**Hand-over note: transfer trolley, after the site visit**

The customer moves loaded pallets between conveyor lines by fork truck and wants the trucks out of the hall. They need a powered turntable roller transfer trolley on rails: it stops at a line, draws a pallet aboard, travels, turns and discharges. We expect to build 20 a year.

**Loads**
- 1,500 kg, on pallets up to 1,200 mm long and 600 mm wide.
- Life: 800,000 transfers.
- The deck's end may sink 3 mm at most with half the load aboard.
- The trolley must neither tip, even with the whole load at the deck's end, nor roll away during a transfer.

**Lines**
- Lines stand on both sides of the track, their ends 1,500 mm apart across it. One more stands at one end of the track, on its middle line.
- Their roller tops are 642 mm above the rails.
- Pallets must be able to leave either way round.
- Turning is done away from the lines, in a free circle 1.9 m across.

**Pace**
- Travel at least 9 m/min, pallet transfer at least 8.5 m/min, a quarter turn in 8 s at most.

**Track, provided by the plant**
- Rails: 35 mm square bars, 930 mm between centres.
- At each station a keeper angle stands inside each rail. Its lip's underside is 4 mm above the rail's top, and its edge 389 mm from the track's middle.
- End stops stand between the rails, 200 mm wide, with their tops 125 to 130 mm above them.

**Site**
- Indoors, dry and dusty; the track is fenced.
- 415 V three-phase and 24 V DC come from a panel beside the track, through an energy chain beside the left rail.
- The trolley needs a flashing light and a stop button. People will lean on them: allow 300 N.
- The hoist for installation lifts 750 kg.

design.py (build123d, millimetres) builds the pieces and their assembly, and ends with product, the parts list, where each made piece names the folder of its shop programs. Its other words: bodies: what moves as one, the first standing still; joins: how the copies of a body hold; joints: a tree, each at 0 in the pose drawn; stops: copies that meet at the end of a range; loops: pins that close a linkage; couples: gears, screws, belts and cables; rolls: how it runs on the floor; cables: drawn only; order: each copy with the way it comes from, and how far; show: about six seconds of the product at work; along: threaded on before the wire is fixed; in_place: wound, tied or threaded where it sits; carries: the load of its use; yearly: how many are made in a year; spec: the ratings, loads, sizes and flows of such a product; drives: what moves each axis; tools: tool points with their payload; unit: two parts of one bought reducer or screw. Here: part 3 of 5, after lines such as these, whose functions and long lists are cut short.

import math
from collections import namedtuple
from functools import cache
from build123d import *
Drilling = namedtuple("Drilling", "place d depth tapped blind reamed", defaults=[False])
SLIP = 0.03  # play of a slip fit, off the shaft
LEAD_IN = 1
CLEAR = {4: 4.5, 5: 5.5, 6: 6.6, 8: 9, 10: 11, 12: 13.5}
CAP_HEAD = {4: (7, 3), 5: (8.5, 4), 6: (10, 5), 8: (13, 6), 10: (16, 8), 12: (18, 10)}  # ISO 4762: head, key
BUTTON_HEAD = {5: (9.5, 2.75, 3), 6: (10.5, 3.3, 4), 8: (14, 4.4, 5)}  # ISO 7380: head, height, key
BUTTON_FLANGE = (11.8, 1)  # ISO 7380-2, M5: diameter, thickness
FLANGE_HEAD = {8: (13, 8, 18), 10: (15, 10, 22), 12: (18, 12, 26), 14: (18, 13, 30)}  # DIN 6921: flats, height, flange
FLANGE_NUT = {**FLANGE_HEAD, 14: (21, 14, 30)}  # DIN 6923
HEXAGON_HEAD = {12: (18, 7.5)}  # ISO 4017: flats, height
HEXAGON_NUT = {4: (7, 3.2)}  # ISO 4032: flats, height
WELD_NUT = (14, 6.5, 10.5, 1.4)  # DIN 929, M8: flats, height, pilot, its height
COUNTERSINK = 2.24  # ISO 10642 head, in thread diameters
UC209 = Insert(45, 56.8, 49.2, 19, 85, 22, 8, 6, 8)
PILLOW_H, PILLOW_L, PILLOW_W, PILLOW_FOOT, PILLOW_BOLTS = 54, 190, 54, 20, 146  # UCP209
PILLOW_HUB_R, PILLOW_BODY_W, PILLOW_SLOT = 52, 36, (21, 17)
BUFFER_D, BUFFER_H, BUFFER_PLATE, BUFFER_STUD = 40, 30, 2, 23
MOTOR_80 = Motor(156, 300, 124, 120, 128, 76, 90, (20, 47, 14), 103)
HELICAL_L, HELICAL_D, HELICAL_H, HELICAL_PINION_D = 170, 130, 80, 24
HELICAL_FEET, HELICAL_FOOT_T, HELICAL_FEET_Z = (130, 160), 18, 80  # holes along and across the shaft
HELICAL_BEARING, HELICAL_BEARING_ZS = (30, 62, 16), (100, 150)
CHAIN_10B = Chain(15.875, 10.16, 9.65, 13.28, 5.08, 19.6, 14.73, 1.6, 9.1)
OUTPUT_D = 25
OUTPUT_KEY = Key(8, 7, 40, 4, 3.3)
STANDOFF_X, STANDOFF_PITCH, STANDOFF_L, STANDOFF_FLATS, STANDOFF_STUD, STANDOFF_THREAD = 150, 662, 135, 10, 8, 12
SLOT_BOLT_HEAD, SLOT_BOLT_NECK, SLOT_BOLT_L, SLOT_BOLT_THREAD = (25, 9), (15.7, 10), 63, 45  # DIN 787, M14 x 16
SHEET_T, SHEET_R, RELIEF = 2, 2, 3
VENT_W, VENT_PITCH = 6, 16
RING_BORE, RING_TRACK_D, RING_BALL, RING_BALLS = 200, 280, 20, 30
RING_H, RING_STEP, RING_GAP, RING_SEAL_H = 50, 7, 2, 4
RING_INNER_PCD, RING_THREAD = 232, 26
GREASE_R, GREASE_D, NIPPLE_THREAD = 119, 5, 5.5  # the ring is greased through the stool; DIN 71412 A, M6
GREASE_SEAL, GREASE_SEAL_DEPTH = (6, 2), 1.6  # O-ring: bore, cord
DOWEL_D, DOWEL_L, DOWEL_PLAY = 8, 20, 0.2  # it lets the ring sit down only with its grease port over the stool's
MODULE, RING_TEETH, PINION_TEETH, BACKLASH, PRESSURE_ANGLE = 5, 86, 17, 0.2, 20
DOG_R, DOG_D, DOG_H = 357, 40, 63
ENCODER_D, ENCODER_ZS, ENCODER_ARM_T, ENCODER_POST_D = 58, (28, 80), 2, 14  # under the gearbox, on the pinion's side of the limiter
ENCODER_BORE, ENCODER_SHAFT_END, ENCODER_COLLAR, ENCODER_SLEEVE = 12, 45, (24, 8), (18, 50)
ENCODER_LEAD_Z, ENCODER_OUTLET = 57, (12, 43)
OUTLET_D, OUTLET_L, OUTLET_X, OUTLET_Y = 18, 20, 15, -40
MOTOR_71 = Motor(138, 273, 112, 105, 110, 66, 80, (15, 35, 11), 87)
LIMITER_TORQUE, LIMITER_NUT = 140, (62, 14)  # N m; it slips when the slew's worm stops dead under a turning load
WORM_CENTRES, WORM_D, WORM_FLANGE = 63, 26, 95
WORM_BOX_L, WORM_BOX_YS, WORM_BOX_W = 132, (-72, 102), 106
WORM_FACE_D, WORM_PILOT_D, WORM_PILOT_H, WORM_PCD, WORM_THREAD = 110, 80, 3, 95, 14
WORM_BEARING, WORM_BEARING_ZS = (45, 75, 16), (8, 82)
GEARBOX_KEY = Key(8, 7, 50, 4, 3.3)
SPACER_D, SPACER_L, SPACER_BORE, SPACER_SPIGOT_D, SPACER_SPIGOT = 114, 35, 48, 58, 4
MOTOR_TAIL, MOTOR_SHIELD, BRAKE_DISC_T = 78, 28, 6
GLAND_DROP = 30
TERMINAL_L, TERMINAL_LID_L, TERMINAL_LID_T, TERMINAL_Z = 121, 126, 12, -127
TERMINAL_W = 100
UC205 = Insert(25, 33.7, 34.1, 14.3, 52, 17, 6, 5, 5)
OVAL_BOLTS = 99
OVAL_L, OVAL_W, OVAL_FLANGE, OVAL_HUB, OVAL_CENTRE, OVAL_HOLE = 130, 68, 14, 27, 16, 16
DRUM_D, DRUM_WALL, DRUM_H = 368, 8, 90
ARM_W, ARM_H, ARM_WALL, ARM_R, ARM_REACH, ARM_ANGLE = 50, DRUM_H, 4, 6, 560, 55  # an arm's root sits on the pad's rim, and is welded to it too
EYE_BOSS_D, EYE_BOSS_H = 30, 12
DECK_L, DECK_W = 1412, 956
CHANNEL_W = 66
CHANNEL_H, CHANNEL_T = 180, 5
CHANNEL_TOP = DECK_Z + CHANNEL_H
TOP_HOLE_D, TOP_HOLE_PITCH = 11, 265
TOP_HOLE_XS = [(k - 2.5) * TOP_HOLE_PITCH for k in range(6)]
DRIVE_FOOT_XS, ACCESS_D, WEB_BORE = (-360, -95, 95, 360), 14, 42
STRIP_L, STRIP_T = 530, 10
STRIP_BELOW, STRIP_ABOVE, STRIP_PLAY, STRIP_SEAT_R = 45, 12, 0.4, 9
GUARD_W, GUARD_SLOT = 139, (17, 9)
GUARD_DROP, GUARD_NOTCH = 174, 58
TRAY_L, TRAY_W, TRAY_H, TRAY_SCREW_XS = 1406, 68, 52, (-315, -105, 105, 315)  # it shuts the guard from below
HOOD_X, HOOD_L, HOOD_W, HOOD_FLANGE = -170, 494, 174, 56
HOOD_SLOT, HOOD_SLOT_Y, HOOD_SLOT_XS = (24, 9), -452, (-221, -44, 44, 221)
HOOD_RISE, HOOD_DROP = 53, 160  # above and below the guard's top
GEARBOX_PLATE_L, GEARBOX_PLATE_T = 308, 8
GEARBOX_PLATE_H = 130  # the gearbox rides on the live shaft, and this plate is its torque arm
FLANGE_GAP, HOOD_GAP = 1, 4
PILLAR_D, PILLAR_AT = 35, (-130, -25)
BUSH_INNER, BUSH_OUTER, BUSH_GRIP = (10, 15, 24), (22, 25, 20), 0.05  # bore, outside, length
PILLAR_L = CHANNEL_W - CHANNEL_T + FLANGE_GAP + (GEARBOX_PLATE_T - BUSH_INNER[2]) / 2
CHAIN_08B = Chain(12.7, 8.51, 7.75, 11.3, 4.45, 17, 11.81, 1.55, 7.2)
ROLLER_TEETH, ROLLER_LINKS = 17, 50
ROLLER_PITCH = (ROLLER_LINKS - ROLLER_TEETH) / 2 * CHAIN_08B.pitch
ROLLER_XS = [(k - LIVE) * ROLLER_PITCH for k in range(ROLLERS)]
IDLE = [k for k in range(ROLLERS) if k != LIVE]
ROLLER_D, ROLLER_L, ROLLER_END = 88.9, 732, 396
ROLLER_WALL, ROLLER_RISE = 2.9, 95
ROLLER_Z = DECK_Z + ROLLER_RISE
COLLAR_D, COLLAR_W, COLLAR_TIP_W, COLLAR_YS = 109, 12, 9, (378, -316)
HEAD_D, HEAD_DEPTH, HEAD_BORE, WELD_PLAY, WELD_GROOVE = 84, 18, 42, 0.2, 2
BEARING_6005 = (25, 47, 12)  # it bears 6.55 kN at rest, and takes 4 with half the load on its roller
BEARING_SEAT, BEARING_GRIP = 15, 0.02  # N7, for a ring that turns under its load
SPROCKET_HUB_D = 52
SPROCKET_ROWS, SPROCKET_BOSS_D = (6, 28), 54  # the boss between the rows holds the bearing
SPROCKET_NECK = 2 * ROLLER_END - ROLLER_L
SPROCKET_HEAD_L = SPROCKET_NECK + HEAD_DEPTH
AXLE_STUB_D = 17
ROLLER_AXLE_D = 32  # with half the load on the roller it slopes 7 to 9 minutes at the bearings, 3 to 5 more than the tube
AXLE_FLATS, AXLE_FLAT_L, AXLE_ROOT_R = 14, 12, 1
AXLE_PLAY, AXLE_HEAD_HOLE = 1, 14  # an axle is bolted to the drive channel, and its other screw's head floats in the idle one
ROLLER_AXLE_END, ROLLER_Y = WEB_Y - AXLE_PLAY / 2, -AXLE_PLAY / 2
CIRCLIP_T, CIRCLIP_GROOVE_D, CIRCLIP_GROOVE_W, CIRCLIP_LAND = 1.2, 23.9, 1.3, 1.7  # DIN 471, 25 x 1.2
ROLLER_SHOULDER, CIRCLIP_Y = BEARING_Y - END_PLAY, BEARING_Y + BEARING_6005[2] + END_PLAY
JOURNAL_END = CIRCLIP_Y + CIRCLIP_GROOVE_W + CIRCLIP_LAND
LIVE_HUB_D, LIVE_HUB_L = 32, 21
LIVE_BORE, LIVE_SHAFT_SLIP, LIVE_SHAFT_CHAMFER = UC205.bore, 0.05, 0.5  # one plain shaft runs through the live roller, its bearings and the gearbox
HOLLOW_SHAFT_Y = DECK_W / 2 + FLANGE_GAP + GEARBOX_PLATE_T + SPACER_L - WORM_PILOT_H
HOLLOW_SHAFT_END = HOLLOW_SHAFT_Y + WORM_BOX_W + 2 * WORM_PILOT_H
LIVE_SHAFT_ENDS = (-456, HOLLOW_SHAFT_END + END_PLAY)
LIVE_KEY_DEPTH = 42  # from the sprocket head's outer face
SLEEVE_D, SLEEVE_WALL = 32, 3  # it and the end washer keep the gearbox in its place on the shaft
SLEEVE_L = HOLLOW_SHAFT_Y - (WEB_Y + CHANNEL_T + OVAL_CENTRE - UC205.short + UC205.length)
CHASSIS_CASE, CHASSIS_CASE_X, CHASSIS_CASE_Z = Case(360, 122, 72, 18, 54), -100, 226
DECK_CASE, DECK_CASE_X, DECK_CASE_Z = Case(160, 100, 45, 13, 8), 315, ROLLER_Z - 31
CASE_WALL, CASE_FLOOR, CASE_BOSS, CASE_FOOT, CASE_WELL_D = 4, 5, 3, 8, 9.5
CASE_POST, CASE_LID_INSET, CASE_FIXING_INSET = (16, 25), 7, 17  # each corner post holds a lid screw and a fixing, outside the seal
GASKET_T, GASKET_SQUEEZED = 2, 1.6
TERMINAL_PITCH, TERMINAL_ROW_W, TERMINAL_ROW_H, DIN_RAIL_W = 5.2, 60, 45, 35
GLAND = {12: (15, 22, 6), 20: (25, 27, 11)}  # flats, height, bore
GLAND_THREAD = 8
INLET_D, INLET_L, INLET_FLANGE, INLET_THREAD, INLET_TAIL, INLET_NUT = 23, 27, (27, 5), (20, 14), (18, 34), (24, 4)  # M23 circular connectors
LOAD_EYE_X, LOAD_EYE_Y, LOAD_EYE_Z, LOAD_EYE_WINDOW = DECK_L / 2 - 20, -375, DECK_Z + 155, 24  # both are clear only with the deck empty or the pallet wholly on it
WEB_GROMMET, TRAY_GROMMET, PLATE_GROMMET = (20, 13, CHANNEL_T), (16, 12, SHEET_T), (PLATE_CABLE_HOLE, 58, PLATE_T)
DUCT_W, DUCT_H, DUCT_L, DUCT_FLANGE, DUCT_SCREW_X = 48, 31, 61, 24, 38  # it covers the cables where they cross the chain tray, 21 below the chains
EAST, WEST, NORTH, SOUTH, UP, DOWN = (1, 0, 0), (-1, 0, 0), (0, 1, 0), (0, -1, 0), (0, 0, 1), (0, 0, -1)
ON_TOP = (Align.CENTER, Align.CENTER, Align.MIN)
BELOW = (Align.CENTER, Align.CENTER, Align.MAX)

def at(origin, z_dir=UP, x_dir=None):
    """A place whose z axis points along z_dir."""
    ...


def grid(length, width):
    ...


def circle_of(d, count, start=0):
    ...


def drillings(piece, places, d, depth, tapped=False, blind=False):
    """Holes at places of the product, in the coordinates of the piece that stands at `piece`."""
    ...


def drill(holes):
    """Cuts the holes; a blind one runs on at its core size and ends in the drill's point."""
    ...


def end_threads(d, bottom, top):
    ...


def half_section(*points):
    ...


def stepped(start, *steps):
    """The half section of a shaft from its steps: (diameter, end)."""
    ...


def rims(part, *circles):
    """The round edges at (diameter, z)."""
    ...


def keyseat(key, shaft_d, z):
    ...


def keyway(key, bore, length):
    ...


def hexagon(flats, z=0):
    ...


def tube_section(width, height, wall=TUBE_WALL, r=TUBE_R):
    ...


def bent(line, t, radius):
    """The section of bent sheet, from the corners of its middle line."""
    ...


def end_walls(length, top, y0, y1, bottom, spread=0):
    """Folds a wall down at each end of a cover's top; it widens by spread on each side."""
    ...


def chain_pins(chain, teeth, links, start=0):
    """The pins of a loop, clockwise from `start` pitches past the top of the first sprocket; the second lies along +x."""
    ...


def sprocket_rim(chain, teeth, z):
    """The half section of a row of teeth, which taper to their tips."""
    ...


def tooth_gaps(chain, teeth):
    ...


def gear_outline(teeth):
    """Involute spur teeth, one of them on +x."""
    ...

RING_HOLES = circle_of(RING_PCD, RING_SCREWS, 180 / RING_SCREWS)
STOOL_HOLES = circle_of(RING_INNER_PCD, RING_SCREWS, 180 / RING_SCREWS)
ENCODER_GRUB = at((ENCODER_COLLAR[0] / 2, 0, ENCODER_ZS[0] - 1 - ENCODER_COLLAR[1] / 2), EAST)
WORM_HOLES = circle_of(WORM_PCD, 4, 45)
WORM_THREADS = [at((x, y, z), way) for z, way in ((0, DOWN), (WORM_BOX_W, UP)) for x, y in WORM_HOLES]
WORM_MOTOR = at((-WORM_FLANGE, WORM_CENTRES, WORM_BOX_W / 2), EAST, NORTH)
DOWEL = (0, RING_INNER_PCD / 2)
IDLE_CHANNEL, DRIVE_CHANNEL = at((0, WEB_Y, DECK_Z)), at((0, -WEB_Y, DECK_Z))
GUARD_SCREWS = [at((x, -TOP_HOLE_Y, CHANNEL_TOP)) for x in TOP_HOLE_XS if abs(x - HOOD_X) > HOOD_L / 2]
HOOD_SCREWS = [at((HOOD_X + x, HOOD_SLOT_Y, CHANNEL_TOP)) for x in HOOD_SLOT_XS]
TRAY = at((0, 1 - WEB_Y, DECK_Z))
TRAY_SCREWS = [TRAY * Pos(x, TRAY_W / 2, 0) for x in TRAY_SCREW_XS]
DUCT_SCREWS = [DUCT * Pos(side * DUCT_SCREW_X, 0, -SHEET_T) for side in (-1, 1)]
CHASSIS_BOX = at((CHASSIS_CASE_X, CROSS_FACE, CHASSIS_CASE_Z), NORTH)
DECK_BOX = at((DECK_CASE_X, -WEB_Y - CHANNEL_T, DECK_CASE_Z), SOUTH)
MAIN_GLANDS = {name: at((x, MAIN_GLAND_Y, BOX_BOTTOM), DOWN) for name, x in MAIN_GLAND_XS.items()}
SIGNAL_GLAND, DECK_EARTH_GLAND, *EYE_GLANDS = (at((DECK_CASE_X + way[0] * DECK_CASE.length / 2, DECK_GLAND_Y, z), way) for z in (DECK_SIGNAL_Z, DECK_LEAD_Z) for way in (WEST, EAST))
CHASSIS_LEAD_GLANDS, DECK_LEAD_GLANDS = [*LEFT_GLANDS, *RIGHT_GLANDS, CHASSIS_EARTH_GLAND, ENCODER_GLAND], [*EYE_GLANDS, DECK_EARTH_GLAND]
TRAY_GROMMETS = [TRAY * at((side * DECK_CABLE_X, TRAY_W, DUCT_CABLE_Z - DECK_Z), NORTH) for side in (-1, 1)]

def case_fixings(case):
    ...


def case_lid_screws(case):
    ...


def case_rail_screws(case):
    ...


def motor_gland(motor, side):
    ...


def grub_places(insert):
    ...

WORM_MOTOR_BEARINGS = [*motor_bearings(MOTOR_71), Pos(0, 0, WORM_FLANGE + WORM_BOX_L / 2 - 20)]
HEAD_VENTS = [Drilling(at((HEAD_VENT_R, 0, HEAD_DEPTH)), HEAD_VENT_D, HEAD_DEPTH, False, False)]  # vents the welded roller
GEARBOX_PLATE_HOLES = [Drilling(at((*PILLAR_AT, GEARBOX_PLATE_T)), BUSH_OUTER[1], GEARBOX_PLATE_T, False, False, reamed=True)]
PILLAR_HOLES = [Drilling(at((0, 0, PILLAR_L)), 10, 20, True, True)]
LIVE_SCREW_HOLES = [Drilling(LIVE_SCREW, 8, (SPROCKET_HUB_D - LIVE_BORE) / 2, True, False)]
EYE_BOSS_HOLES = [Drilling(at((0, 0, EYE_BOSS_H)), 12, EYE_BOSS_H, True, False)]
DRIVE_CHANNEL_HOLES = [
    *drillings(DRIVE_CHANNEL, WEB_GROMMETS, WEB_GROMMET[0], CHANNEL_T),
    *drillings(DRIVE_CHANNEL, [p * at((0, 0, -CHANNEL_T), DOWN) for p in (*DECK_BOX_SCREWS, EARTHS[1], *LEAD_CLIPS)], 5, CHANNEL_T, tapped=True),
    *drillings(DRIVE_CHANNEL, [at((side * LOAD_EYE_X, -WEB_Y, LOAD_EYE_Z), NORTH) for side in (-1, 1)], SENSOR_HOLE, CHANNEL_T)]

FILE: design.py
def make_deck_arm():
    """It points along x from the slew axis; its tip is cut back underneath, to pass high over the drive cover."""
    with BuildPart() as arm:
        with BuildSketch(Plane.YZ.offset(DRUM_D / 2)):
            add(tube_section(ARM_W, ARM_H, ARM_WALL, ARM_R))
        extrude(amount=ARM_REACH - DRUM_D / 2)
        split(bisect_by=Plane((ARM_REACH - ARM_H / 2, 0, 0), z_dir=(1, 0, -1)), keep=Keep.BOTTOM)
    return arm.part


def make_eye_boss():
    with BuildPart() as boss:
        Cylinder(EYE_BOSS_D / 2, EYE_BOSS_H, align=ON_TOP)
        drill(EYE_BOSS_HOLES)
    return boss.part


def make_stop_dog():
    with BuildPart() as dog:
        Cylinder(DOG_D / 2, DOG_H, align=ON_TOP)
    return dog.part


# Deck

def side_channel(side, axle_hole):
    """The web's inner face lies on y = 0, and the flanges point to that side."""
    web, low, high = side * CHANNEL_T / 2, CHANNEL_T / 2, CHANNEL_H - CHANNEL_T / 2
    with BuildPart() as channel:
        with BuildSketch(Plane.YZ):
            add(bent([(side * CHANNEL_W, low), (web, low), (web, high), (side * CHANNEL_W, high)], CHANNEL_T, CHANNEL_T))
        extrude(amount=DECK_L / 2, both=True)
        with BuildSketch(Plane.XZ):
            with Locations((0, ROLLER_RISE)):
                Circle(WEB_BORE / 2)
                with Locations(*circle_of(OVAL_BOLTS, 2)):
                    Circle(CLEAR[12] / 2)
                with Locations(*((ROLLER_XS[k], 0) for k in IDLE)):
                    Circle(axle_hole / 2)
        extrude(amount=CHANNEL_T, both=True, mode=Mode.SUBTRACT)
    return channel.part


def make_idle_channel():
    with BuildPart() as channel:
        add(side_channel(1, AXLE_HEAD_HOLE))
        with Locations(*((x, CHANNEL_W / 2, CHANNEL_H) for x in TOP_HOLE_XS)):
            Hole(TOP_HOLE_D / 2, CHANNEL_T)
        with Locations(*((x, CHANNEL_W / 2, CHANNEL_T) for x in TOP_HOLE_XS[1:-1])):
            Hole(CLEAR[8] / 2, CHANNEL_T)
    return channel.part


def make_drive_channel():
    with BuildPart() as channel:
        add(side_channel(-1, CLEAR[8]))
        with Locations(*((x, -CHANNEL_W / 2, CHANNEL_H) for x in DRIVE_FOOT_XS)):
            Hole(ACCESS_D / 2, CHANNEL_T)
        with Locations(*((x, -CHANNEL_W / 2, CHANNEL_T) for x in DRIVE_FOOT_XS)):
            Hole(CLEAR[8] / 2, CHANNEL_T)
        drill(drillings(DRIVE_CHANNEL, [*GUARD_SCREWS, *HOOD_SCREWS], TOP_HOLE_D, CHANNEL_T))
        drill(DRIVE_CHANNEL_HOLES)
    return channel.part


def make_axle_strip():
    with BuildSketch() as slot:  # it takes the flats of an axle, and cradles its round
        Circle(STRIP_SEAT_R)
        Rectangle(2 * STRIP_SEAT_R, STRIP_BELOW, align=(Align.CENTER, Align.MIN))
        Rectangle(AXLE_FLATS + STRIP_PLAY, 2 * STRIP_BELOW, mode=Mode.INTERSECT)
    with BuildPart() as strip:
        with BuildSketch() as outline:
            with Locations((0, (STRIP_ABOVE - STRIP_BELOW) / 2)):
                Rectangle(STRIP_L, STRIP_ABOVE + STRIP_BELOW)
            with Locations(*((k * ROLLER_PITCH, STRIP_SEAT_R - AXLE_STUB_D / 2) for k in (-1, 0, 1))):
                add(slot.sketch, mode=Mode.SUBTRACT)
            chamfer(outline.vertices().group_by(Axis.Y)[-1], 2)
        extrude(amount=STRIP_T)
    return strip.part


def make_gearbox_plate():
    with BuildPart() as plate:
        with BuildSketch():
            RectangleRounded(GEARBOX_PLATE_L, GEARBOX_PLATE_H, 5)
            Circle(SPACER_SPIGOT_D / 2, mode=Mode.SUBTRACT)
            with Locations(*WORM_HOLES):
                Circle(CLEAR[8] / 2, mode=Mode.SUBTRACT)
        extrude(amount=GEARBOX_PLATE_T)
        drill(GEARBOX_PLATE_HOLES)
    return plate.part


def make_pillar():
    with BuildPart() as pillar:
        Cylinder(PILLAR_D / 2, PILLAR_L, align=ON_TOP)
        drill(PILLAR_HOLES)
    return pillar.part


def make_shaft_sleeve():
    with BuildPart() as sleeve:
        Cylinder(SLEEVE_D / 2, SLEEVE_L, align=ON_TOP)
        Hole(SLEEVE_D / 2 - SLEEVE_WALL)
    return sleeve.part

def make_chain_guard():
    """Its underside lies on z = 0 and its outer edge on y = 0."""
    lip = GUARD_W - SHEET_T / 2
    with BuildPart() as guard:
        with BuildSketch(Plane.YZ):
            add(bent([(0, SHEET_T / 2), (lip, SHEET_T / 2), (lip, -GUARD_DROP)], SHEET_T, SHEET_R))
        extrude(amount=DECK_L / 2, both=True)
        end_walls(DECK_L, SHEET_T, CHANNEL_W + 1, GUARD_W - 9, -GUARD_DROP)
        with BuildSketch():
            with Locations(*((p.position.X, CHANNEL_W / 2) for p in GUARD_SCREWS)):
                SlotOverall(*GUARD_SLOT, rotation=90)
            with Locations(*((HOOD_X + x, DECK_W / 2 + HOOD_SLOT_Y) for x in HOOD_SLOT_XS)):
                Circle(CLEAR[8] / 2)
        extrude(amount=SHEET_T, mode=Mode.SUBTRACT)
        with BuildSketch(Plane.XZ.offset(-GUARD_W)):  # notches for the hubs
            with Locations(*((x, -GUARD_DROP) for x in ROLLER_XS)):
                SlotCenterToCenter(2 * (GUARD_DROP + ROLLER_RISE - CHANNEL_H), GUARD_NOTCH, rotation=90)
            with Locations(*((side * LOAD_EYE_X, LOAD_EYE_Z - CHANNEL_TOP) for side in (-1, 1))):
                Circle(LOAD_EYE_WINDOW / 2)
        extrude(amount=SHEET_T, mode=Mode.SUBTRACT)
    return guard.part


def make_chain_tray():
    """Its underside lies on z = 0 and its edge at the web on y = 0."""
    half = SHEET_T / 2
    with BuildPart() as tray:
        with BuildSketch(Plane.YZ):
            add(bent([(0, half), (TRAY_W - half, half), (TRAY_W - half, TRAY_H)], SHEET_T, SHEET_R))
        extrude(amount=TRAY_L / 2, both=True)
        drill(drillings(TRAY, [p * Pos(0, 0, SHEET_T) for p in (*TRAY_SCREWS, *DUCT_SCREWS)], CLEAR[5], SHEET_T))
        drill(drillings(TRAY, TRAY_GROMMETS, TRAY_GROMMET[0], SHEET_T))
    return tray.part


def make_cable_duct():
    """Its flanges lie on z = 0, and the cables run along y."""
    low, high, wall = SHEET_T / 2, DUCT_H - SHEET_T / 2, (DUCT_W - SHEET_T) / 2
    half = [(wall, high), (wall, low), (DUCT_W / 2 + DUCT_FLANGE, low)]
    with BuildPart() as duct:
        with BuildSketch(Plane.XZ):
            add(bent([*((-x, z) for x, z in reversed(half)), *half], SHEET_T, SHEET_R))
        extrude(amount=DUCT_L / 2, both=True)
        with Locations(*((side * DUCT_SCREW_X, 0, SHEET_T) for side in (-1, 1))):
            Hole(CLEAR[5] / 2, SHEET_T)
    return duct.part


def make_motor_hood():
    """Its flange lies on z = 0, and the wall above the flange on y = 0."""
    half, axis = SHEET_T / 2, ROLLER_Z + WORM_CENTRES - CHANNEL_TOP - SHEET_T
    with BuildPart() as hood:
        with BuildSketch(Plane.YZ):
            add(bent([(HOOD_FLANGE, half), (-half, half), (-half, HOOD_RISE - half), (half - HOOD_W, HOOD_RISE - half), (half - HOOD_W, -HOOD_DROP)], SHEET_T, SHEET_R))
        extrude(amount=HOOD_L / 2, both=True)
        end_walls(HOOD_L, HOOD_RISE, 9 - HOOD_W, -FLANGE_GAP - GEARBOX_PLATE_T - HOOD_GAP, -HOOD_DROP)
        with BuildSketch():
            with Locations(*((x, DECK_W / 2 + HOOD_SLOT_Y) for x in HOOD_SLOT_XS)):
                SlotOverall(*HOOD_SLOT)
        extrude(amount=SHEET_T, mode=Mode.SUBTRACT)
        with BuildSketch(Plane.XZ.offset(HOOD_W)):  # the terminal box stands out through this notch
            with Locations((TERMINAL_Z - WORM_FLANGE - HOOD_X, -HOOD_DROP)):
                RectangleRounded(TERMINAL_L + 6, 2 * (HOOD_DROP + axis + TERMINAL_W / 2 + 3), 5)
        extrude(amount=-SHEET_T, mode=Mode.SUBTRACT)
        with BuildSketch(Plane.YZ.offset(-HOOD_L / 2)):  # air for the motor's fan
            with Locations((-HOOD_W / 2, axis)):
                with GridLocations(VENT_PITCH, 0, 7, 1):
                    SlotOverall(100, VENT_W, rotation=90)
        extrude(amount=SHEET_T, mode=Mode.SUBTRACT)
    return hood.part


# Rollers

ROLLER_AXLE_THREADS = end_threads(8, -ROLLER_AXLE_END, ROLLER_AXLE_END)
LIVE_HEAD_BORE = Drilling(at((0, 0, -LIVE_HUB_L), DOWN), LIVE_BORE, LIVE_HUB_L + HEAD_DEPTH, False, False, reamed=True)
LIVE_SPROCKET_BORE = Drilling(at((0, 0, 0), DOWN), LIVE_BORE, SPROCKET_HEAD_L, False, False, reamed=True)
LIVE_SHAFT_THREAD = end_threads(8, *LIVE_SHAFT_ENDS)[1]
LIVE_SHAFT_KEYSEATS = [(GEARBOX_KEY, LIVE_BORE, z) for z in ((HOLLOW_SHAFT_Y + HOLLOW_SHAFT_END) / 2, ROLLER_END - ROLLER_Y - LIVE_KEY_DEPTH)]
HEAD_SEAT_D = BEARING_6005[1] - BEARING_GRIP


def make_roller_tube():
    with BuildPart() as tube:
        Cylinder(ROLLER_D / 2, ROLLER_L)
        Hole(ROLLER_D / 2 - ROLLER_WALL)
        with Locations((0, 0, -ROLLER_L / 2), (0, 0, ROLLER_L / 2)):
            Hole(HEAD_D / 2, HEAD_DEPTH)
        chamfer(rims(tube, (HEAD_D, -ROLLER_L / 2), (HEAD_D, ROLLER_L / 2)), 0.5)
    return tube.part


def make_roller_collar():
    bore = (ROLLER_D + 2 * WELD_PLAY) / 2
    with BuildPart() as collar:
        revolve(half_section((bore, -COLLAR_W / 2), (bore + 2, -COLLAR_W / 2), (COLLAR_D / 2, -COLLAR_TIP_W / 2), (COLLAR_D / 2, COLLAR_TIP_W / 2), (bore + 2, COLLAR_W / 2), (bore, COLLAR_W / 2)), Axis.Z)
        chamfer(rims(collar, (2 * bore, -COLLAR_W / 2), (2 * bore, COLLAR_W / 2)), 0.5)
    return collar.part


def plain_blank():
    """A head's outer face lies on z = 0."""
    with BuildPart() as head:
        Cylinder((HEAD_D - WELD_PLAY) / 2, HEAD_DEPTH, align=ON_TOP)
        chamfer(rims(head, (HEAD_D - WELD_PLAY, 0)), WELD_GROOVE)
        chamfer(rims(head, (HEAD_D - WELD_PLAY, HEAD_DEPTH)), 0.5)
        drill(HEAD_VENTS)
    return head.part


def sprocket_blank():
    with BuildPart() as head:
        revolve(stepped(0, (SPROCKET_BOSS_D, SPROCKET_ROWS[-1]), (SPROCKET_HUB_D, SPROCKET_NECK), (HEAD_D - WELD_PLAY, SPROCKET_HEAD_L)), Axis.Z)
        for z in SPROCKET_ROWS:
            revolve(sprocket_rim(CHAIN_08B, ROLLER_TEETH, z), Axis.Z)
        extrude(tooth_gaps(CHAIN_08B, ROLLER_TEETH), amount=SPROCKET_ROWS[-1] + CHAIN_08B.tooth_width, mode=Mode.SUBTRACT)
        chamfer(rims(head, (HEAD_D - WELD_PLAY, SPROCKET_NECK)), WELD_GROOVE)
        chamfer(rims(head, (HEAD_D - WELD_PLAY, SPROCKET_HEAD_L)), 0.5)
    return head.part


def with_bearing_seat(blank):
    with BuildPart() as head:
        add(blank)
        with Locations(at((0, 0, 0), DOWN)):
            CounterBoreHole(HEAD_BORE / 2, HEAD_SEAT_D / 2, BEARING_SEAT)
        chamfer(rims(head, (HEAD_SEAT_D, 0)), 0.5)
    return head.part


def make_bearing_head():
    return with_bearing_seat(plain_blank())


def make_sprocket_head():
    return with_bearing_seat(sprocket_blank())


def make_live_head():
    """The live roller's two heads are reamed in line after welding; its shaft goes in afterwards, and so stays straight."""
    with BuildPart() as head:
        add(plain_blank())
        Cylinder(LIVE_HUB_D / 2, LIVE_HUB_L, align=BELOW)
        drill([LIVE_HEAD_BORE])
        chamfer(rims(head, (LIVE_BORE, -LIVE_HUB_L), (LIVE_HUB_D, -LIVE_HUB_L)), 0.5)
        chamfer(rims(head, (LIVE_BORE, HEAD_DEPTH)), LEAD_IN)
    return head.part


def make_live_sprocket_head():
    with BuildPart() as head:
        add(sprocket_blank())
        drill([LIVE_SPROCKET_BORE])
        chamfer(rims(head, (LIVE_BORE, 0)), LEAD_IN)
        keyway(GEARBOX_KEY, LIVE_BORE, SPROCKET_HEAD_L)
        drill(LIVE_SCREW_HOLES)
    return head.part


def make_roller_axle():
    seat = BEARING_6005[0] - SLIP / 3
    with BuildPart() as shaft:
        revolve(stepped(
            -ROLLER_AXLE_END, (AXLE_STUB_D, -JOURNAL_END), (seat, -ROLLER_SHOULDER), (ROLLER_AXLE_D, ROLLER_SHOULDER), (seat, JOURNAL_END), (AXLE_STUB_D, ROLLER_AXLE_END)), Axis.Z)
        chamfer(rims(shaft, *((d, side * z) for d, z in ((AXLE_STUB_D, ROLLER_AXLE_END), (ROLLER_AXLE_D, ROLLER_SHOULDER)) for side in (-1, 1))), LEAD_IN)
        chamfer(rims(shaft, (seat, -JOURNAL_END), (seat, JOURNAL_END)), 0.3)
        fillet(rims(shaft, (AXLE_STUB_D, -JOURNAL_END), (AXLE_STUB_D, JOURNAL_END)), AXLE_ROOT_R)
        with BuildSketch(Plane.XZ):
            with Locations(*((CIRCLIP_GROOVE_D / 2, side * (CIRCLIP_Y + CIRCLIP_GROOVE_W / 2)) for side in (-1, 1))):
                Rectangle(2, CIRCLIP_GROOVE_W, align=(Align.MIN, Align.CENTER))
        revolve(axis=Axis.Z, mode=Mode.SUBTRACT)
        with Locations(*((0, y, z) for y, z in grid(AXLE_FLATS + 4, 2 * ROLLER_AXLE_END))):
            Box(ROLLER_AXLE_D, 4, 2 * AXLE_FLAT_L, mode=Mode.SUBTRACT)
        drill(ROLLER_AXLE_THREADS)
    return shaft.part


def make_live_shaft():
    """Its drive end is at +z."""
    with BuildPart() as shaft:
        revolve(stepped(LIVE_SHAFT_ENDS[0], (LIVE_BORE - LIVE_SHAFT_SLIP, LIVE_SHAFT_ENDS[1])), Axis.Z)
        chamfer(shaft.edges().filter_by(GeomType.CIRCLE), LIVE_SHAFT_CHAMFER)
        for key, d, z in LIVE_SHAFT_KEYSEATS:
            extrude(keyseat(key, d, z), amount=key.height, mode=Mode.SUBTRACT)
        drill([LIVE_SHAFT_THREAD])
    return shaft.part


# Bought: fasteners

@cache
def make_cap_screw(d, length):
    head, key = CAP_HEAD[d]
    with BuildPart() as screw:
        revolve(stepped(-length, (d, 0), (head, d)), Axis.Z)
        chamfer(rims(screw, (head, d), (d, -length)), min(0.1 * d, 0.6))
        extrude(hexagon(key, d), amount=-0.55 * d, mode=Mode.SUBTRACT)
    return screw.part


@cache
def make_button_screw(d, length):
    head, height, key = BUTTON_HEAD[d]
    with BuildPart() as screw:
        with BuildSketch(Plane.XZ):
            with BuildLine():
                Polyline((0.6 * key, height), (0, height), (0, -length), (d / 2, -length), (d / 2, 0), (head / 2, 0), (head / 2, 0.15 * height))
                RadiusArc((head / 2, 0.15 * height), (0.6 * key, height), -0.55 * head)
            make_face()
        revolve(axis=Axis.Z)
        extrude(hexagon(key, height), amount=-0.6 * height, mode=Mode.SUBTRACT)
    return screw.part


@cache
def make_cover_screw():
    flange, t = BUTTON_FLANGE
    with BuildPart() as screw:
        add(make_button_screw(5, 8))
        Cylinder(flange / 2, t, align=ON_TOP)
    return screw.part


@cache
def make_countersunk_screw(d, length):
    head = COUNTERSINK * d / 2
    with BuildPart() as screw:
        revolve(half_section((0, -length), (d / 2, -length), (d / 2, d / 2 - head), (head, 0), (0, 0)), Axis.Z)
        extrude(hexagon(0.6 * d), amount=-0.45 * d, mode=Mode.SUBTRACT)
    return screw.part


@cache
def make_set_screw(d, length):
    with BuildPart() as screw:
        Cylinder(d / 2, length, align=BELOW)
        chamfer(screw.edges().group_by(Axis.Z)[0], 0.6)
        extrude(hexagon(d / 2), amount=-0.4 * length, mode=Mode.SUBTRACT)
    return screw.part


def flange_head(d, flats, height, flange):
    with BuildPart() as head:
        extrude(hexagon(flats), amount=height)
        revolve(half_section((0, 0), (flange / 2, 0), (flange / 2, 0.15 * d), (flats / 2 - 0.5, 0.3 * d), (0, 0.3 * d)), Axis.Z)
    return head.part


@cache
def make_flange_bolt(d, length):
    with BuildPart() as bolt:
        add(flange_head(d, *FLANGE_HEAD[d]))
        Cylinder(d / 2, length, align=BELOW)
    return bolt.part


@cache
def make_hexagon_bolt(d, length):
    flats, height = HEXAGON_HEAD[d]
    with BuildPart() as bolt:
        extrude(hexagon(flats), amount=height)
        Cylinder(d / 2, length, align=BELOW)
        chamfer(rims(bolt, (d, -length)), LEAD_IN)
    return bolt.part


@cache
def make_slot_bolt():
    (side, height), (neck, neck_l) = SLOT_BOLT_HEAD, SLOT_BOLT_NECK
    with BuildPart() as bolt:
        Box(side, side, height, align=ON_TOP)
        chamfer(bolt.edges().filter_by(Axis.Z), LEAD_IN)
        revolve(stepped(-SLOT_BOLT_L, (14, -neck_l), (neck, 0)), Axis.Z)
        chamfer(rims(bolt, (14, -SLOT_BOLT_L)), LEAD_IN)
    return bolt.part


@cache
def make_flange_nut(d):
    with BuildPart() as nut:
        add(flange_head(d, *FLANGE_NUT[d]))
        Hole(d / 2)
    return nut.part


@cache
def make_hexagon_nut(d):
    flats, height = HEXAGON_NUT[d]
    with BuildPart() as nut:
        extrude(hexagon(flats), amount=height)
        Hole(d / 2)
    return nut.part


@cache
def make_weld_nut():
    flats, height, pilot, pilot_h = WELD_NUT
    with BuildPart() as nut:
        extrude(hexagon(flats), amount=height)
        Cylinder(pilot / 2, pilot_h, align=BELOW)
        Hole(8 / 2)
    return nut.part


@cache
def make_ring(bore, d, width):
    with BuildPart() as ring:
        Cylinder(d / 2, width, align=ON_TOP)
        Hole(bore / 2)
    return ring.part


def make_dowel():
    with BuildPart() as pin:
        Cylinder(DOWEL_D / 2, DOWEL_L, align=ON_TOP)
        chamfer(pin.edges().filter_by(GeomType.CIRCLE), 0.8)
    return pin.part


def make_grease_seal():
    with BuildPart() as seal:
        Torus(sum(GREASE_SEAL) / 2, GREASE_SEAL[1] / 2)
    return seal.part


@cache
def make_standoff():
    with BuildPart() as standoff:
        extrude(hexagon(STANDOFF_FLATS), amount=STANDOFF_L)
        Cylinder(6 / 2, STANDOFF_STUD, align=BELOW)
        with Locations((0, 0, STANDOFF_L)):
            Hole(6 / 2, STANDOFF_THREAD)
    return standoff.part


@cache
def make_key(key):
    with BuildPart() as bar:
        with BuildSketch():
            SlotOverall(key.length, key.width)
        extrude(amount=key.height)
        chamfer(bar.edges().filter_by(Plane.XY), 0.4)
    return bar.part


@cache
def make_circlip():
    groove = CIRCLIP_GROOVE_D / 2
    with BuildPart() as clip:
        with BuildSketch():
            with Locations((0, 0.7)):
                Circle(groove + 2.3)
            with Locations(*((side * 3.8, -groove - 1.5) for side in (-1, 1))):
                Circle(2.3)
                Circle(1, mode=Mode.SUBTRACT)
            Circle(groove, mode=Mode.SUBTRACT)
            Rectangle(3.3, 2 * groove, align=(Align.CENTER, Align.MAX), mode=Mode.SUBTRACT)
        extrude(amount=CIRCLIP_T)
    return clip.part


# Bought: bearings, chains and buffers

@cache
def make_bearing_outer(bore, d, width):
    """The outer ring with its two seals."""
    with BuildPart() as ring:
        add(make_ring(bore + 0.32 * (d - bore) + 0.1, d, width))
        with Locations((0, 0, 0), (0, 0, width)):
            Hole((d - 0.3 * (d - bore)) / 2, 0.3)
        fillet(rims(ring, (d, 0), (d, width)), 0.6)
    return ring.part


@cache
def make_bearing_inner(bore, d, width):
    with BuildPart() as ring:
        add(make_ring(bore, bore + 0.32 * (d - bore), width))
        fillet(rims(ring, (bore, 0), (bore, width)), 0.6)
    return ring.part


@cache
def make_insert_outer(insert):
    with BuildPart() as ring:
        with BuildSketch(Plane.XZ):
            Circle(insert.sphere / 2)
            with Locations((insert.rim / 2 + 0.05, 0)):
                Rectangle(insert.sphere, insert.width, align=(Align.MIN, Align.CENTER), mode=Mode.INTERSECT)
        revolve(axis=Axis.Z)
    return ring.part


@cache
def make_insert_inner(insert):
    with BuildPart() as ring:
        with Locations((0, 0, -insert.short)):
            add(make_ring(insert.bore, insert.rim, insert.length))
        fillet(rims(ring, (insert.bore, -insert.short), (insert.bore, insert.length - insert.short)), 1)
        with Locations(*grub_places(insert)):
            Hole(insert.grub / 2, insert.rim / 4)
    return ring.part


def housing_nipple(reach):
    with BuildPart() as nipple:
        revolve(stepped(reach - 4, (7, reach + 3), (4.4, reach + 7)), Axis.Z)
    return nipple.part


def make_grease_nipple():
    with BuildPart() as nipple:
        revolve(stepped(-NIPPLE_THREAD, (6, 0), (4.4, 6.5), (6.5, 10.5)), Axis.Z)
        fillet(rims(nipple, (6.5, 10.5)), 2)
        extrude(hexagon(7), amount=3)
        Hole(1)
    return nipple.part


@cache
def make_pillow_housing():
    with BuildPart() as housing:
        with BuildSketch():
            RectangleRounded(PILLOW_L, PILLOW_W, 0.3 * PILLOW_W)
            with Locations(*circle_of(PILLOW_BOLTS, 2)):
                SlotOverall(*PILLOW_SLOT, mode=Mode.SUBTRACT)
        extrude(amount=PILLOW_FOOT)
        with BuildSketch(Plane.XZ):
            with Locations((0, PILLOW_H)):
                Circle(PILLOW_HUB_R)
            Polygon((-1.1 * PILLOW_HUB_R, PILLOW_FOOT), (1.1 * PILLOW_HUB_R, PILLOW_FOOT), (PILLOW_HUB_R, PILLOW_H), (-PILLOW_HUB_R, PILLOW_H), align=None)
        extrude(amount=PILLOW_BODY_W / 2, both=True)
        with Locations(Pos(0, 0, PILLOW_H) * Rot(0, 50, 0)):
            add(housing_nipple(PILLOW_HUB_R))
        with Locations(at((0, 0, PILLOW_H), NORTH)):
            Sphere(UC209.sphere / 2 + 0.03, mode=Mode.SUBTRACT)
            Hole(UC209.sphere / 2 - 2, PILLOW_W)
    return housing.part


@cache
def make_oval_housing():
    end = (OVAL_L - OVAL_BOLTS) / 2
    lean = math.degrees(math.acos((OVAL_W / 2 - end) / (OVAL_BOLTS / 2)))
    near, far = Vector(OVAL_W / 2, 0).rotate(Axis.Z, lean), Vector(OVAL_BOLTS / 2, 0) + Vector(end, 0).rotate(Axis.Z, lean)
    with BuildPart() as housing:
        with BuildSketch():
            with BuildLine():
                RadiusArc((OVAL_L / 2, 0), far, -end)
                Line(far, near)
                RadiusArc(near, (0, OVAL_W / 2), -OVAL_W / 2)
                mirror(about=Plane.YZ)
                mirror(about=Plane.XZ)
            make_face()
            with Locations(*circle_of(OVAL_BOLTS, 2)):
                Circle(OVAL_HOLE / 2, mode=Mode.SUBTRACT)
        extrude(amount=OVAL_FLANGE)
        Cylinder(OVAL_W / 2 - 2, OVAL_HUB, align=ON_TOP)
        with Locations(at((0, 0, (OVAL_FLANGE + OVAL_HUB) / 2), NORTH)):
            add(housing_nipple(OVAL_W / 2 - 2))
        with Locations((0, 0, OVAL_CENTRE)):
            Sphere(UC205.sphere / 2 + 0.03, mode=Mode.SUBTRACT)
            Hole(UC205.sphere / 2 - 1.5)
    return housing.part


def ball_track():
    with BuildSketch(Plane.XZ) as track:
        with Locations((RING_TRACK_D / 2, RING_H / 2)):
            Circle(RING_BALL / 2 + 0.05)
    return track.sketch


def make_slewing_ring_inner():
    with BuildPart() as ring:
        add(make_ring(RING_BORE, RING_TRACK_D - RING_GAP, RING_H - RING_STEP))
        chamfer(rims(ring, (RING_BORE, 0)), LEAD_IN)
        revolve(ball_track(), Axis.Z, mode=Mode.SUBTRACT)
        with Locations(*STOOL_HOLES):
            Hole(12 / 2, RING_THREAD)
        with Locations(DOWEL):
            Hole((DOWEL_D + DOWEL_PLAY) / 2, DOWEL_L / 2 + 2)
        with Locations((GREASE_R, 0)):  # the grease port in the mounting face, with a recess for its O-ring
            Hole(GREASE_SEAL[0] / 2 + GREASE_SEAL[1], GREASE_SEAL_DEPTH)
            Hole(GREASE_D / 2, (RING_H + GREASE_D) / 2)
        with Locations(at((GREASE_R, 0, RING_H / 2), EAST)):
            Cylinder(GREASE_D / 4, RING_BALL, align=ON_TOP, mode=Mode.SUBTRACT)
    return ring.part


def make_slewing_ring_outer():
    with BuildPart() as ring:
        with BuildSketch(Plane.XY.offset(RING_STEP)):
            add(gear_outline(RING_TEETH))
        extrude(amount=RING_H - RING_STEP - 3)
        with Locations((0, 0, RING_H)):
            Cylinder(MODULE * (RING_TEETH / 2 - 2), 3, align=BELOW)
        Hole((RING_TRACK_D + RING_GAP) / 2)
        revolve(ball_track(), Axis.Z, mode=Mode.SUBTRACT)
        with Locations(*RING_HOLES):
            Hole(CLEAR[12] / 2)
    return ring.part


def make_slewing_ring_balls():
    with BuildPart() as balls:
        with Locations((0, 0, RING_H / 2 - 3)):  # the cage
            add(make_ring(RING_TRACK_D - 3, RING_TRACK_D + 3, 6))
        with Locations(*((x, y, RING_H / 2) for x, y in circle_of(RING_TRACK_D, RING_BALLS, 180 / RING_BALLS))):
            Sphere(RING_BALL / 2)
    return balls.part


def make_slewing_ring_seal():
    return make_ring(RING_TRACK_D - RING_GAP, RING_TRACK_D + RING_GAP - 0.1, RING_SEAL_H)


@cache
def make_chain(chain, teeth, links, start=0):
    pins = chain_pins(chain, teeth, links, start)
    places = [Location((p + q) / 2, (0, 0, math.degrees(math.atan2(q.Y - p.Y, q.X - p.X)))) for p, q in zip(pins, pins[1:] + pins[:1])]
    with BuildSketch() as plate:
        SlotCenterToCenter(chain.pitch, chain.plate_height)
        with Locations(*circle_of(0.8 * chain.plate_height + chain.pitch, 2, 90)):
            Circle(chain.pitch / 2, mode=Mode.SUBTRACT)
    with BuildPart() as inner:
        with BuildSketch(Plane.XY.offset(chain.inner_width / 2), Plane.XY.offset(-chain.link_width / 2)):
            add(plate.sketch)
        extrude(amount=(chain.link_width - chain.inner_width) / 2)
        with Locations(*circle_of(chain.pitch, 2)):
            Cylinder(chain.roller / 2, chain.inner_width)
    with BuildPart() as outer:
        with BuildSketch(Plane.XY.offset(chain.link_width / 2 + 0.15), Plane.XY.offset(-chain.link_width / 2 - 0.15 - chain.plate_t)):
            add(plate.sketch)
        extrude(amount=chain.plate_t)
        with Locations(*circle_of(chain.pitch, 2)):
            Cylinder(chain.pin / 2, chain.pin_length)
    with BuildPart() as loop:
        add([place * (outer.part if k % 2 else inner.part) for k, place in enumerate(places)])
    return loop.part


def sprocket_screw(hub, r):
    return at((r, 0, hub[1] / 2), EAST)


@cache
def make_sprocket(teeth, hub, bore, key):
    half = CHAIN_10B.tooth_width / 2
    with BuildPart() as sprocket:
        revolve(sprocket_rim(CHAIN_10B, teeth, 0), Axis.Z)
        extrude(tooth_gaps(CHAIN_10B, teeth), amount=half, both=True, mode=Mode.SUBTRACT)
        revolve(stepped(half, (hub[0], hub[1] - half)), Axis.Z)
        Hole(bore / 2)
        keyway(key, bore, hub[1])
        with Locations(sprocket_screw(hub, hub[0] / 2)):
            Hole(8 / 2, hub[0] / 2)
    return sprocket.part


@cache
def make_buffer_stud():
    with BuildPart() as stud:
        revolve(stepped(-BUFFER_STUD, (8, 0), (BUFFER_D, BUFFER_PLATE)), Axis.Z)
    return stud.part


@cache
def make_buffer_rubber():
    with BuildPart() as rubber:
        revolve(stepped(BUFFER_PLATE, (BUFFER_D, BUFFER_H)), Axis.Z)
        fillet(rims(rubber, (BUFFER_D, BUFFER_H)), 4)
    return rubber.part


def make_bush_outer():
    bore, d, length = BUSH_OUTER
    with BuildPart() as sleeve:
        add(make_ring(bore, d + BUSH_GRIP, length))
        chamfer(rims(sleeve, (d + BUSH_GRIP, 0), (d + BUSH_GRIP, length)), 0.5)
    return sleeve.part


def make_bush_rubber():
    return make_ring(BUSH_INNER[1], BUSH_OUTER[0], BUSH_OUTER[2])


def make_bush_inner():
    bore, d, length = BUSH_INNER
    return make_ring(bore + 0.2, d, length)


# Bought: brake gearmotors. A motor's flange lies on z = 0, its fan is at -z, and its terminal box faces +y.

@cache
def make_motor_housing(motor, gland_side):
    back, (shaft, seat, width), floor = MOTOR_TAIL - motor.length, motor.bearing, motor.box_top - GLAND_DROP - 14
    with BuildPart() as housing:
        with BuildSketch(Plane.XY.offset(back)):
            Circle(0.44 * motor.body)
            with PolarLocations(0.45 * motor.body, 24):
                Rectangle(0.09 * motor.body, 3)
        extrude(amount=-back - MOTOR_SHIELD)
        revolve(stepped(-MOTOR_SHIELD, (0.96 * motor.body, -MOTOR_SHIELD / 2), (motor.flange, 0)), Axis.Z)
        with BuildSketch(Plane.XZ.offset(TERMINAL_LID_T - motor.box_top)):
            with Locations((0, TERMINAL_Z)):
                RectangleRounded(TERMINAL_W, TERMINAL_L, 6)
        extrude(amount=motor.box_top - TERMINAL_LID_T - 0.25 * motor.body)
        with BuildSketch(Plane.XZ.offset(-floor)):
            with Locations((0, TERMINAL_Z)):
                Rectangle(TERMINAL_W - 12, TERMINAL_L - 12)
        extrude(amount=-motor.box_top, mode=Mode.SUBTRACT)
        with Locations(at((0, floor, TERMINAL_Z), NORTH)):  # the terminal board
            Box(40, 60, 22, align=ON_TOP)
        with Locations(motor_gland(motor, gland_side)):
            Hole(20 / 2, GLAND_THREAD)
        revolve(stepped(back, (shaft + 1, back + 5), (seat, back + 5 + width), (motor.stator, -MOTOR_SHIELD), (seat, width - MOTOR_SHIELD), (shaft + 1, 0)), Axis.Z, mode=Mode.SUBTRACT)
    return housing.part


@cache
def make_terminal_lid(motor):
    width = TERMINAL_W + TERMINAL_LID_L - TERMINAL_L
    with BuildPart() as lid:
        with BuildSketch(Plane.XZ.offset(-motor.box_top)):
            with Locations((0, TERMINAL_Z)):
                RectangleRounded(width, TERMINAL_LID_L, 8)
        extrude(amount=TERMINAL_LID_T)
        fillet(lid.edges().group_by(Axis.Y)[-1], 5)
        with Locations(*(at((x, motor.box_top, TERMINAL_Z + z), NORTH) for x, z in grid(width - 14, TERMINAL_LID_L - 14))):  # its sunk screws
            Hole(5, 7)
            with Locations((0, 0, -7)):
                Cylinder(4, 4, align=ON_TOP)
    return lid.part


def stack_ends(motor):
    middle = (MOTOR_TAIL - motor.length) / 2 - 5
    return middle - motor.stack / 2, middle + motor.stack / 2


@cache
def make_stator(motor):
    (back, front), bore, outside = stack_ends(motor), motor.air_gap_d / 2, motor.stator / 2
    with BuildPart() as stator:
        revolve(half_section((bore, back), (outside, back), (outside, front), (bore, front)), Axis.Z)
        with BuildSketch(Plane.XZ):  # the winding's ends
            with Locations(((bore + outside) / 2 - 1, (back + front) / 2)):
                RectangleRounded(outside - bore - 8, motor.stack + 44, 6)
        revolve(axis=Axis.Z)
    return stator.part


def rotor(motor, *nose):
    (back, front), (shaft, _, width) = stack_ends(motor), motor.bearing
    with BuildPart() as core:
        revolve(stepped(8 - motor.length, (shaft, MOTOR_TAIL - motor.length + 5.05 + width), (shaft + 5, back), (motor.air_gap_d - 0.6, front), (shaft + 5, -MOTOR_SHIELD - 0.05), *nose), Axis.Z)
    return core.part


@cache
def make_worm_rotor():
    shaft, _, width = MOTOR_71.bearing
    return rotor(MOTOR_71, (shaft, WORM_FLANGE - 25), (WORM_D, WORM_FLANGE + 25), (shaft, WORM_MOTOR_BEARINGS[-1].position.Z + width))


def make_helical_rotor():
    return rotor(MOTOR_80, (MOTOR_80.bearing[0], 20), (HELICAL_PINION_D, 45))


@cache
def make_brake_body(motor):
    back, bore = MOTOR_TAIL - motor.length, motor.bearing[0] + 12
    with BuildPart() as brake:
        with Locations((0, 0, back - BRAKE_DISC_T - 30.1)):
            add(make_ring(bore, motor.brake, 30))
        with Locations(*((x, y, back) for x, y in circle_of(motor.brake - 14, 3))):
            Cylinder(4, BRAKE_DISC_T + 1, align=BELOW)
    return brake.part


@cache
def make_brake_disc(motor):
    back, shaft = MOTOR_TAIL - motor.length - 0.05, motor.bearing[0]
    with BuildPart() as disc:
        revolve(stepped(back - 18, (shaft + 10, back - BRAKE_DISC_T), (motor.brake - 24, back)), Axis.Z)
        Hole(shaft / 2, motor.length)
    return disc.part


@cache
def make_fan(motor):
    with BuildPart() as fan:
        with BuildSketch(Plane.XY.offset(10 - motor.length)):
            Circle(0.12 * motor.body)
            with PolarLocations(0.25 * motor.body, 7):
                Rectangle(0.34 * motor.body, 3)
            Circle(motor.bearing[0] / 2, mode=Mode.SUBTRACT)
        extrude(amount=22)
    return fan.part


@cache
def make_cowl(motor):
    with BuildPart() as cowl:
        revolve(stepped(-motor.length, (motor.body, MOTOR_TAIL - motor.length)), Axis.Z)
        fillet(rims(cowl, (motor.body, -motor.length)), 4)
        revolve(stepped(2 - motor.length, (motor.body - 4, 0)), Axis.Z, mode=Mode.SUBTRACT)
        with BuildSketch(Plane.XY.offset(-motor.length)):
            for k in (0.38, 0.3, 0.22, 0.14):
                Circle(k * motor.body + 3)
                Circle(k * motor.body - 3, mode=Mode.SUBTRACT)
            with PolarLocations(0, 2, angular_range=180):
                Rectangle(motor.body, 6, mode=Mode.SUBTRACT)
        extrude(amount=2, mode=Mode.SUBTRACT)
    return cowl.part


@cache
def make_worm_housing():
    """Its mounting face lies on z = 0, round the output shaft."""
    (low, high), (hub, seat, width), (near, far), (shaft, end_seat, end_width) = WORM_BOX_YS, WORM_BEARING, WORM_BEARING_ZS, MOTOR_71.bearing
    end = WORM_MOTOR_BEARINGS[-1].position.Z
    with BuildPart() as housing:
        with BuildSketch(Plane.XY.offset(6)):
            with Locations((0, (low + high) / 2)):
                RectangleRounded(WORM_BOX_L, high - low, 14)
        extrude(amount=WORM_BOX_W - 12)
        with Locations(*((0, y, WORM_BOX_W / 2 + 14 * k) for y in (low, high) for k in range(-2, 3))):  # cooling ribs
            Box(WORM_BOX_L, 12, 8, mode=Mode.SUBTRACT)
        revolve(stepped(-WORM_PILOT_H, (WORM_PILOT_D - SLIP, 0), (WORM_FACE_D, WORM_BOX_W), (WORM_PILOT_D - SLIP, WORM_BOX_W + WORM_PILOT_H)), Axis.Z)
        revolve(WORM_MOTOR * stepped(0, (MOTOR_71.flange, 10), (64, WORM_FLANGE - WORM_BOX_L / 2 + 10)), Axis.Z.located(WORM_MOTOR))
        revolve(stepped(-WORM_PILOT_H, (hub + 0.2, near), (seat, near + width), (106, far), (seat, far + width), (hub + 0.2, WORM_BOX_W + WORM_PILOT_H)), Axis.Z, mode=Mode.SUBTRACT)
        revolve(WORM_MOTOR * stepped(0, (shaft + 0.2, 45), (40, end), (end_seat, end + end_width), (shaft + 2, end + end_width + 2)), Axis.Z.located(WORM_MOTOR), mode=Mode.SUBTRACT)
        with Locations(*WORM_THREADS):
            Hole(8 / 2, WORM_THREAD)
    return housing.part


@cache
def make_worm_wheel():
    (hub, _, width), (near, far), middle = WORM_BEARING, WORM_BEARING_ZS, WORM_BOX_W / 2
    with BuildPart() as wheel:
        revolve(stepped(-WORM_PILOT_H, (hub, near + width + 0.05), (hub + 8, middle - 15), (2 * WORM_CENTRES - WORM_D - 1, middle + 15), (hub + 8, far - 0.05), (hub, WORM_BOX_W + WORM_PILOT_H)), Axis.Z)
        Hole(OUTPUT_D / 2)
        keyway(GEARBOX_KEY, OUTPUT_D, WORM_BOX_W)
    return wheel.part


def make_limiter_nut():
    d, length = LIMITER_NUT
    with BuildPart() as nut:
        revolve(stepped(0, (WORM_BEARING[0], 2), (d, length)), Axis.Z)
        Hole(OUTPUT_D / 2)
        with PolarLocations(d / 2, 4):  # slots for a hook spanner
            Box(6, 7, length, align=ON_TOP, mode=Mode.SUBTRACT)
    return nut.part


def make_helical_housing():
    """The motor's flange lies on z = 0, and the feet are at -x."""
    (shaft, seat, width), (near, far), (along, across) = HELICAL_BEARING, HELICAL_BEARING_ZS, HELICAL_FEET
    with BuildPart() as housing:
        with BuildSketch(Plane.XY.offset(15)):
            Circle(HELICAL_D / 2)
            Rectangle(HELICAL_H, 100, align=(Align.MAX, Align.CENTER))
        extrude(amount=HELICAL_L - 35)
        revolve(stepped(0, (MOTOR_80.flange, 15), (85, HELICAL_L)), Axis.Z)
        with BuildSketch(Plane.YZ.offset(-HELICAL_H)):
            with Locations((0, HELICAL_FEET_Z)):
                RectangleRounded(across + 30, along + 30, 10)
                with Locations(*grid(across, along)):
                    Circle(CLEAR[10] / 2, mode=Mode.SUBTRACT)
        extrude(amount=HELICAL_FOOT_T)
        revolve(stepped(0, (MOTOR_80.bearing[0] + 0.2, 18), (112, near), (seat, near + width), (seat - 8, far), (seat, far + width), (shaft + 0.2, HELICAL_L)), Axis.Z, mode=Mode.SUBTRACT)
    return housing.part


def make_helical_output():
    (shaft, _, width), (near, far) = HELICAL_BEARING, HELICAL_BEARING_ZS
    with BuildPart() as output:
        revolve(stepped(25, (104, 65), (shaft, near + width + 0.05), (shaft + 6, far - 0.05), (shaft, HELICAL_L + 5), (OUTPUT_D, HELICAL_L + 55)), Axis.Z)
        revolve(stepped(25, (HELICAL_PINION_D + 1, 46)), Axis.Z, mode=Mode.SUBTRACT)
        extrude(keyseat(OUTPUT_KEY, OUTPUT_D, HELICAL_L + 30), amount=OUTPUT_KEY.height)
    return output.part


def make_unit_bearing(bore, d, width):
    return make_ring(bore + 0.06, d, width)

# Bought: electrics

def case_room(case, z=0):
    with BuildSketch(Plane.XY.offset(z)) as room:
        Rectangle(case.length - 2 * CASE_WALL, case.width - 2 * CASE_WALL)
        with Locations(*grid(case.length - CASE_POST[0], case.width - CASE_POST[1])):
            Rectangle(*CASE_POST, mode=Mode.SUBTRACT)
    return room.sketch


def junction_box(case, holes):
    with BuildPart() as box:
        with BuildSketch():
            RectangleRounded(case.length, case.width, 5)
        extrude(amount=case.depth)
        extrude(case_room(case, CASE_FLOOR), amount=case.depth, mode=Mode.SUBTRACT)
        with Locations(*((x, y, CASE_FLOOR) for x, y in case_rail_screws(case))):
            Cylinder(6, CASE_BOSS, align=ON_TOP)
        with Locations(*((x, y, case.depth) for x, y in case_fixings(case))):
            CounterBoreHole(CLEAR[5] / 2, CASE_WELL_D / 2, case.depth - CASE_FOOT)
        drill(holes)
    return box.part


def case_threads(case):
    return [
        *(Drilling(at((x, y, case.depth)), 5, 16, True, False) for x, y in case_lid_screws(case)),
        *(Drilling(at((x, y, CASE_FLOOR + CASE_BOSS)), 4, 6, True, False) for x, y in case_rail_screws(case))]


CHASSIS_BOX_THREADS = [
    *case_threads(CHASSIS_CASE),
    *drillings(CHASSIS_BOX, MAIN_GLANDS.values(), 20, CASE_WALL, tapped=True),
    *drillings(CHASSIS_BOX, CHASSIS_LEAD_GLANDS, 12, CASE_WALL, tapped=True)]
DECK_BOX_THREADS = [*case_threads(DECK_CASE), *drillings(DECK_BOX, [SIGNAL_GLAND], 20, CASE_WALL, tapped=True), *drillings(DECK_BOX, DECK_LEAD_GLANDS, 12, CASE_WALL, tapped=True)]


def make_chassis_box():
    return junction_box(CHASSIS_CASE, CHASSIS_BOX_THREADS)


def make_deck_box():
    return junction_box(DECK_CASE, DECK_BOX_THREADS)


def make_box_lid(case):
    with BuildPart() as lid:
        with BuildSketch():
            RectangleRounded(case.length, case.width, 5)
        extrude(amount=case.lid)
        fillet(lid.edges().group_by(Axis.Z)[-1], 2)
        extrude(case_room(case), amount=case.lid - 3, mode=Mode.SUBTRACT)
        with Locations(*((x, y, case.lid) for x, y in case_lid_screws(case))):
            CounterBoreHole(CLEAR[5] / 2, CASE_WELL_D / 2, case.lid - 6)
    return lid.part


def make_box_gasket(case):
    with BuildPart() as gasket:
        with BuildSketch():
            RectangleRounded(case.length, case.width, 5)
            add(case_room(case), mode=Mode.SUBTRACT)
            with Locations(*case_lid_screws(case)):
                Circle(CLEAR[5] / 2, mode=Mode.SUBTRACT)
        extrude(amount=GASKET_T)
    return gasket.part


def make_terminal_row(case):
    length = case.terminals * TERMINAL_PITCH
    with BuildPart() as row:
        Box(length + 30, DIN_RAIL_W, 1.5, align=ON_TOP)
        with Locations((0, 0, 1.5)):
            Box(length, TERMINAL_ROW_W, TERMINAL_ROW_H - 1.5, align=ON_TOP)
        with Locations((0, 0, TERMINAL_ROW_H)):
            with GridLocations(TERMINAL_PITCH, 26, case.terminals, 2):
                Box(3.6, 4, 6, mode=Mode.SUBTRACT)
        with Locations(*case_rail_screws(case)):
            Hole(CLEAR[4] / 2)
    return row.part


@cache
def make_inlet(pins):
    """Its flange lies on z = 0; the cable's jacket and screen are clamped in its tail."""
    (flats, flange), (thread_d, thread_l), (tail_d, tail_l) = INLET_FLANGE, INLET_THREAD, INLET_TAIL
    with BuildPart() as inlet:
        revolve(stepped(-tail_l, (tail_d, -thread_l), (thread_d, 0), (INLET_D, INLET_L)), Axis.Z)
        chamfer(rims(inlet, (tail_d, -tail_l), (INLET_D, INLET_L)), LEAD_IN)
        extrude(hexagon(flats), amount=flange)
        with BuildSketch(Plane.XY.offset(INLET_L)):  # a rib keys the plug
            Circle(INLET_D / 2 - 2)
            with Locations((INLET_D / 2 - 2, 0)):
                Rectangle(2, 2, mode=Mode.SUBTRACT)
        extrude(amount=-14, mode=Mode.SUBTRACT)
        with Locations(*((x, y, INLET_L - 14) for x, y in circle_of(12, pins))):
            Cylinder(0.5, 8, align=ON_TOP)
        with Locations(at((0, 0, -tail_l), DOWN)):
            Hole(GLAND[20][2] / 2, tail_l - thread_l)
    return inlet.part


@cache
def make_inlet_nut():
    with BuildPart() as nut:
        extrude(hexagon(INLET_NUT[0]), amount=INLET_NUT[1])
        Hole(INLET_THREAD[0] / 2)
    return nut.part


def make_encoder_body():
    """The gearbox's face lies on z = 0; a spring arm and its post keep the body from turning."""
    (near, far), (sleeve, depth), (outlet, reach), post = ENCODER_ZS, ENCODER_SLEEVE, ENCODER_OUTLET, WORM_HOLES[-1]
    with BuildPart() as body:
        revolve(stepped(near, (ENCODER_D, far)), Axis.Z)
        chamfer(rims(body, (ENCODER_D, far)), 2)
        with BuildSketch(Plane.XY.offset(near)):
            SlotCenterPoint((0.7 * post[0], 0.7 * post[1]), post, ENCODER_POST_D + 4)
        extrude(amount=ENCODER_ARM_T)
        with Locations(post):
            Cylinder(ENCODER_POST_D / 2, near, align=ON_TOP)
            Hole(CLEAR[8] / 2, far)
        with Locations(at((0, reach, ENCODER_LEAD_Z), NORTH)):
            Cylinder(outlet / 2, reach - ENCODER_D / 2 + 2, align=BELOW)
            Cylinder(GLAND[12][2] / 2, reach - ENCODER_D / 2, align=BELOW, mode=Mode.SUBTRACT)
        Hole(sleeve / 2 + 0.05, depth + 0.1)
    return body.part


def make_encoder_hub():
    (collar, width), (sleeve, depth), face = ENCODER_COLLAR, ENCODER_SLEEVE, ENCODER_ZS[0] - 1
    with BuildPart() as hub:
        revolve(stepped(face - width, (collar, face), (sleeve, depth)), Axis.Z)
        Hole(ENCODER_BORE / 2, ENCODER_SHAFT_END + 2)
        chamfer(rims(hub, (ENCODER_BORE, face - width)), 0.5)
        with Locations(ENCODER_GRUB):
            Hole(4 / 2, collar / 2)
    return hub.part


def cable_outlets(places):
    """Each clamps a lead's jacket and screen."""
    with Locations(*places):
        Cylinder(OUTLET_D / 2, OUTLET_L, align=ON_TOP)
        Cylinder(GLAND[20][2] / 2, OUTLET_L, align=ON_TOP, mode=Mode.SUBTRACT)
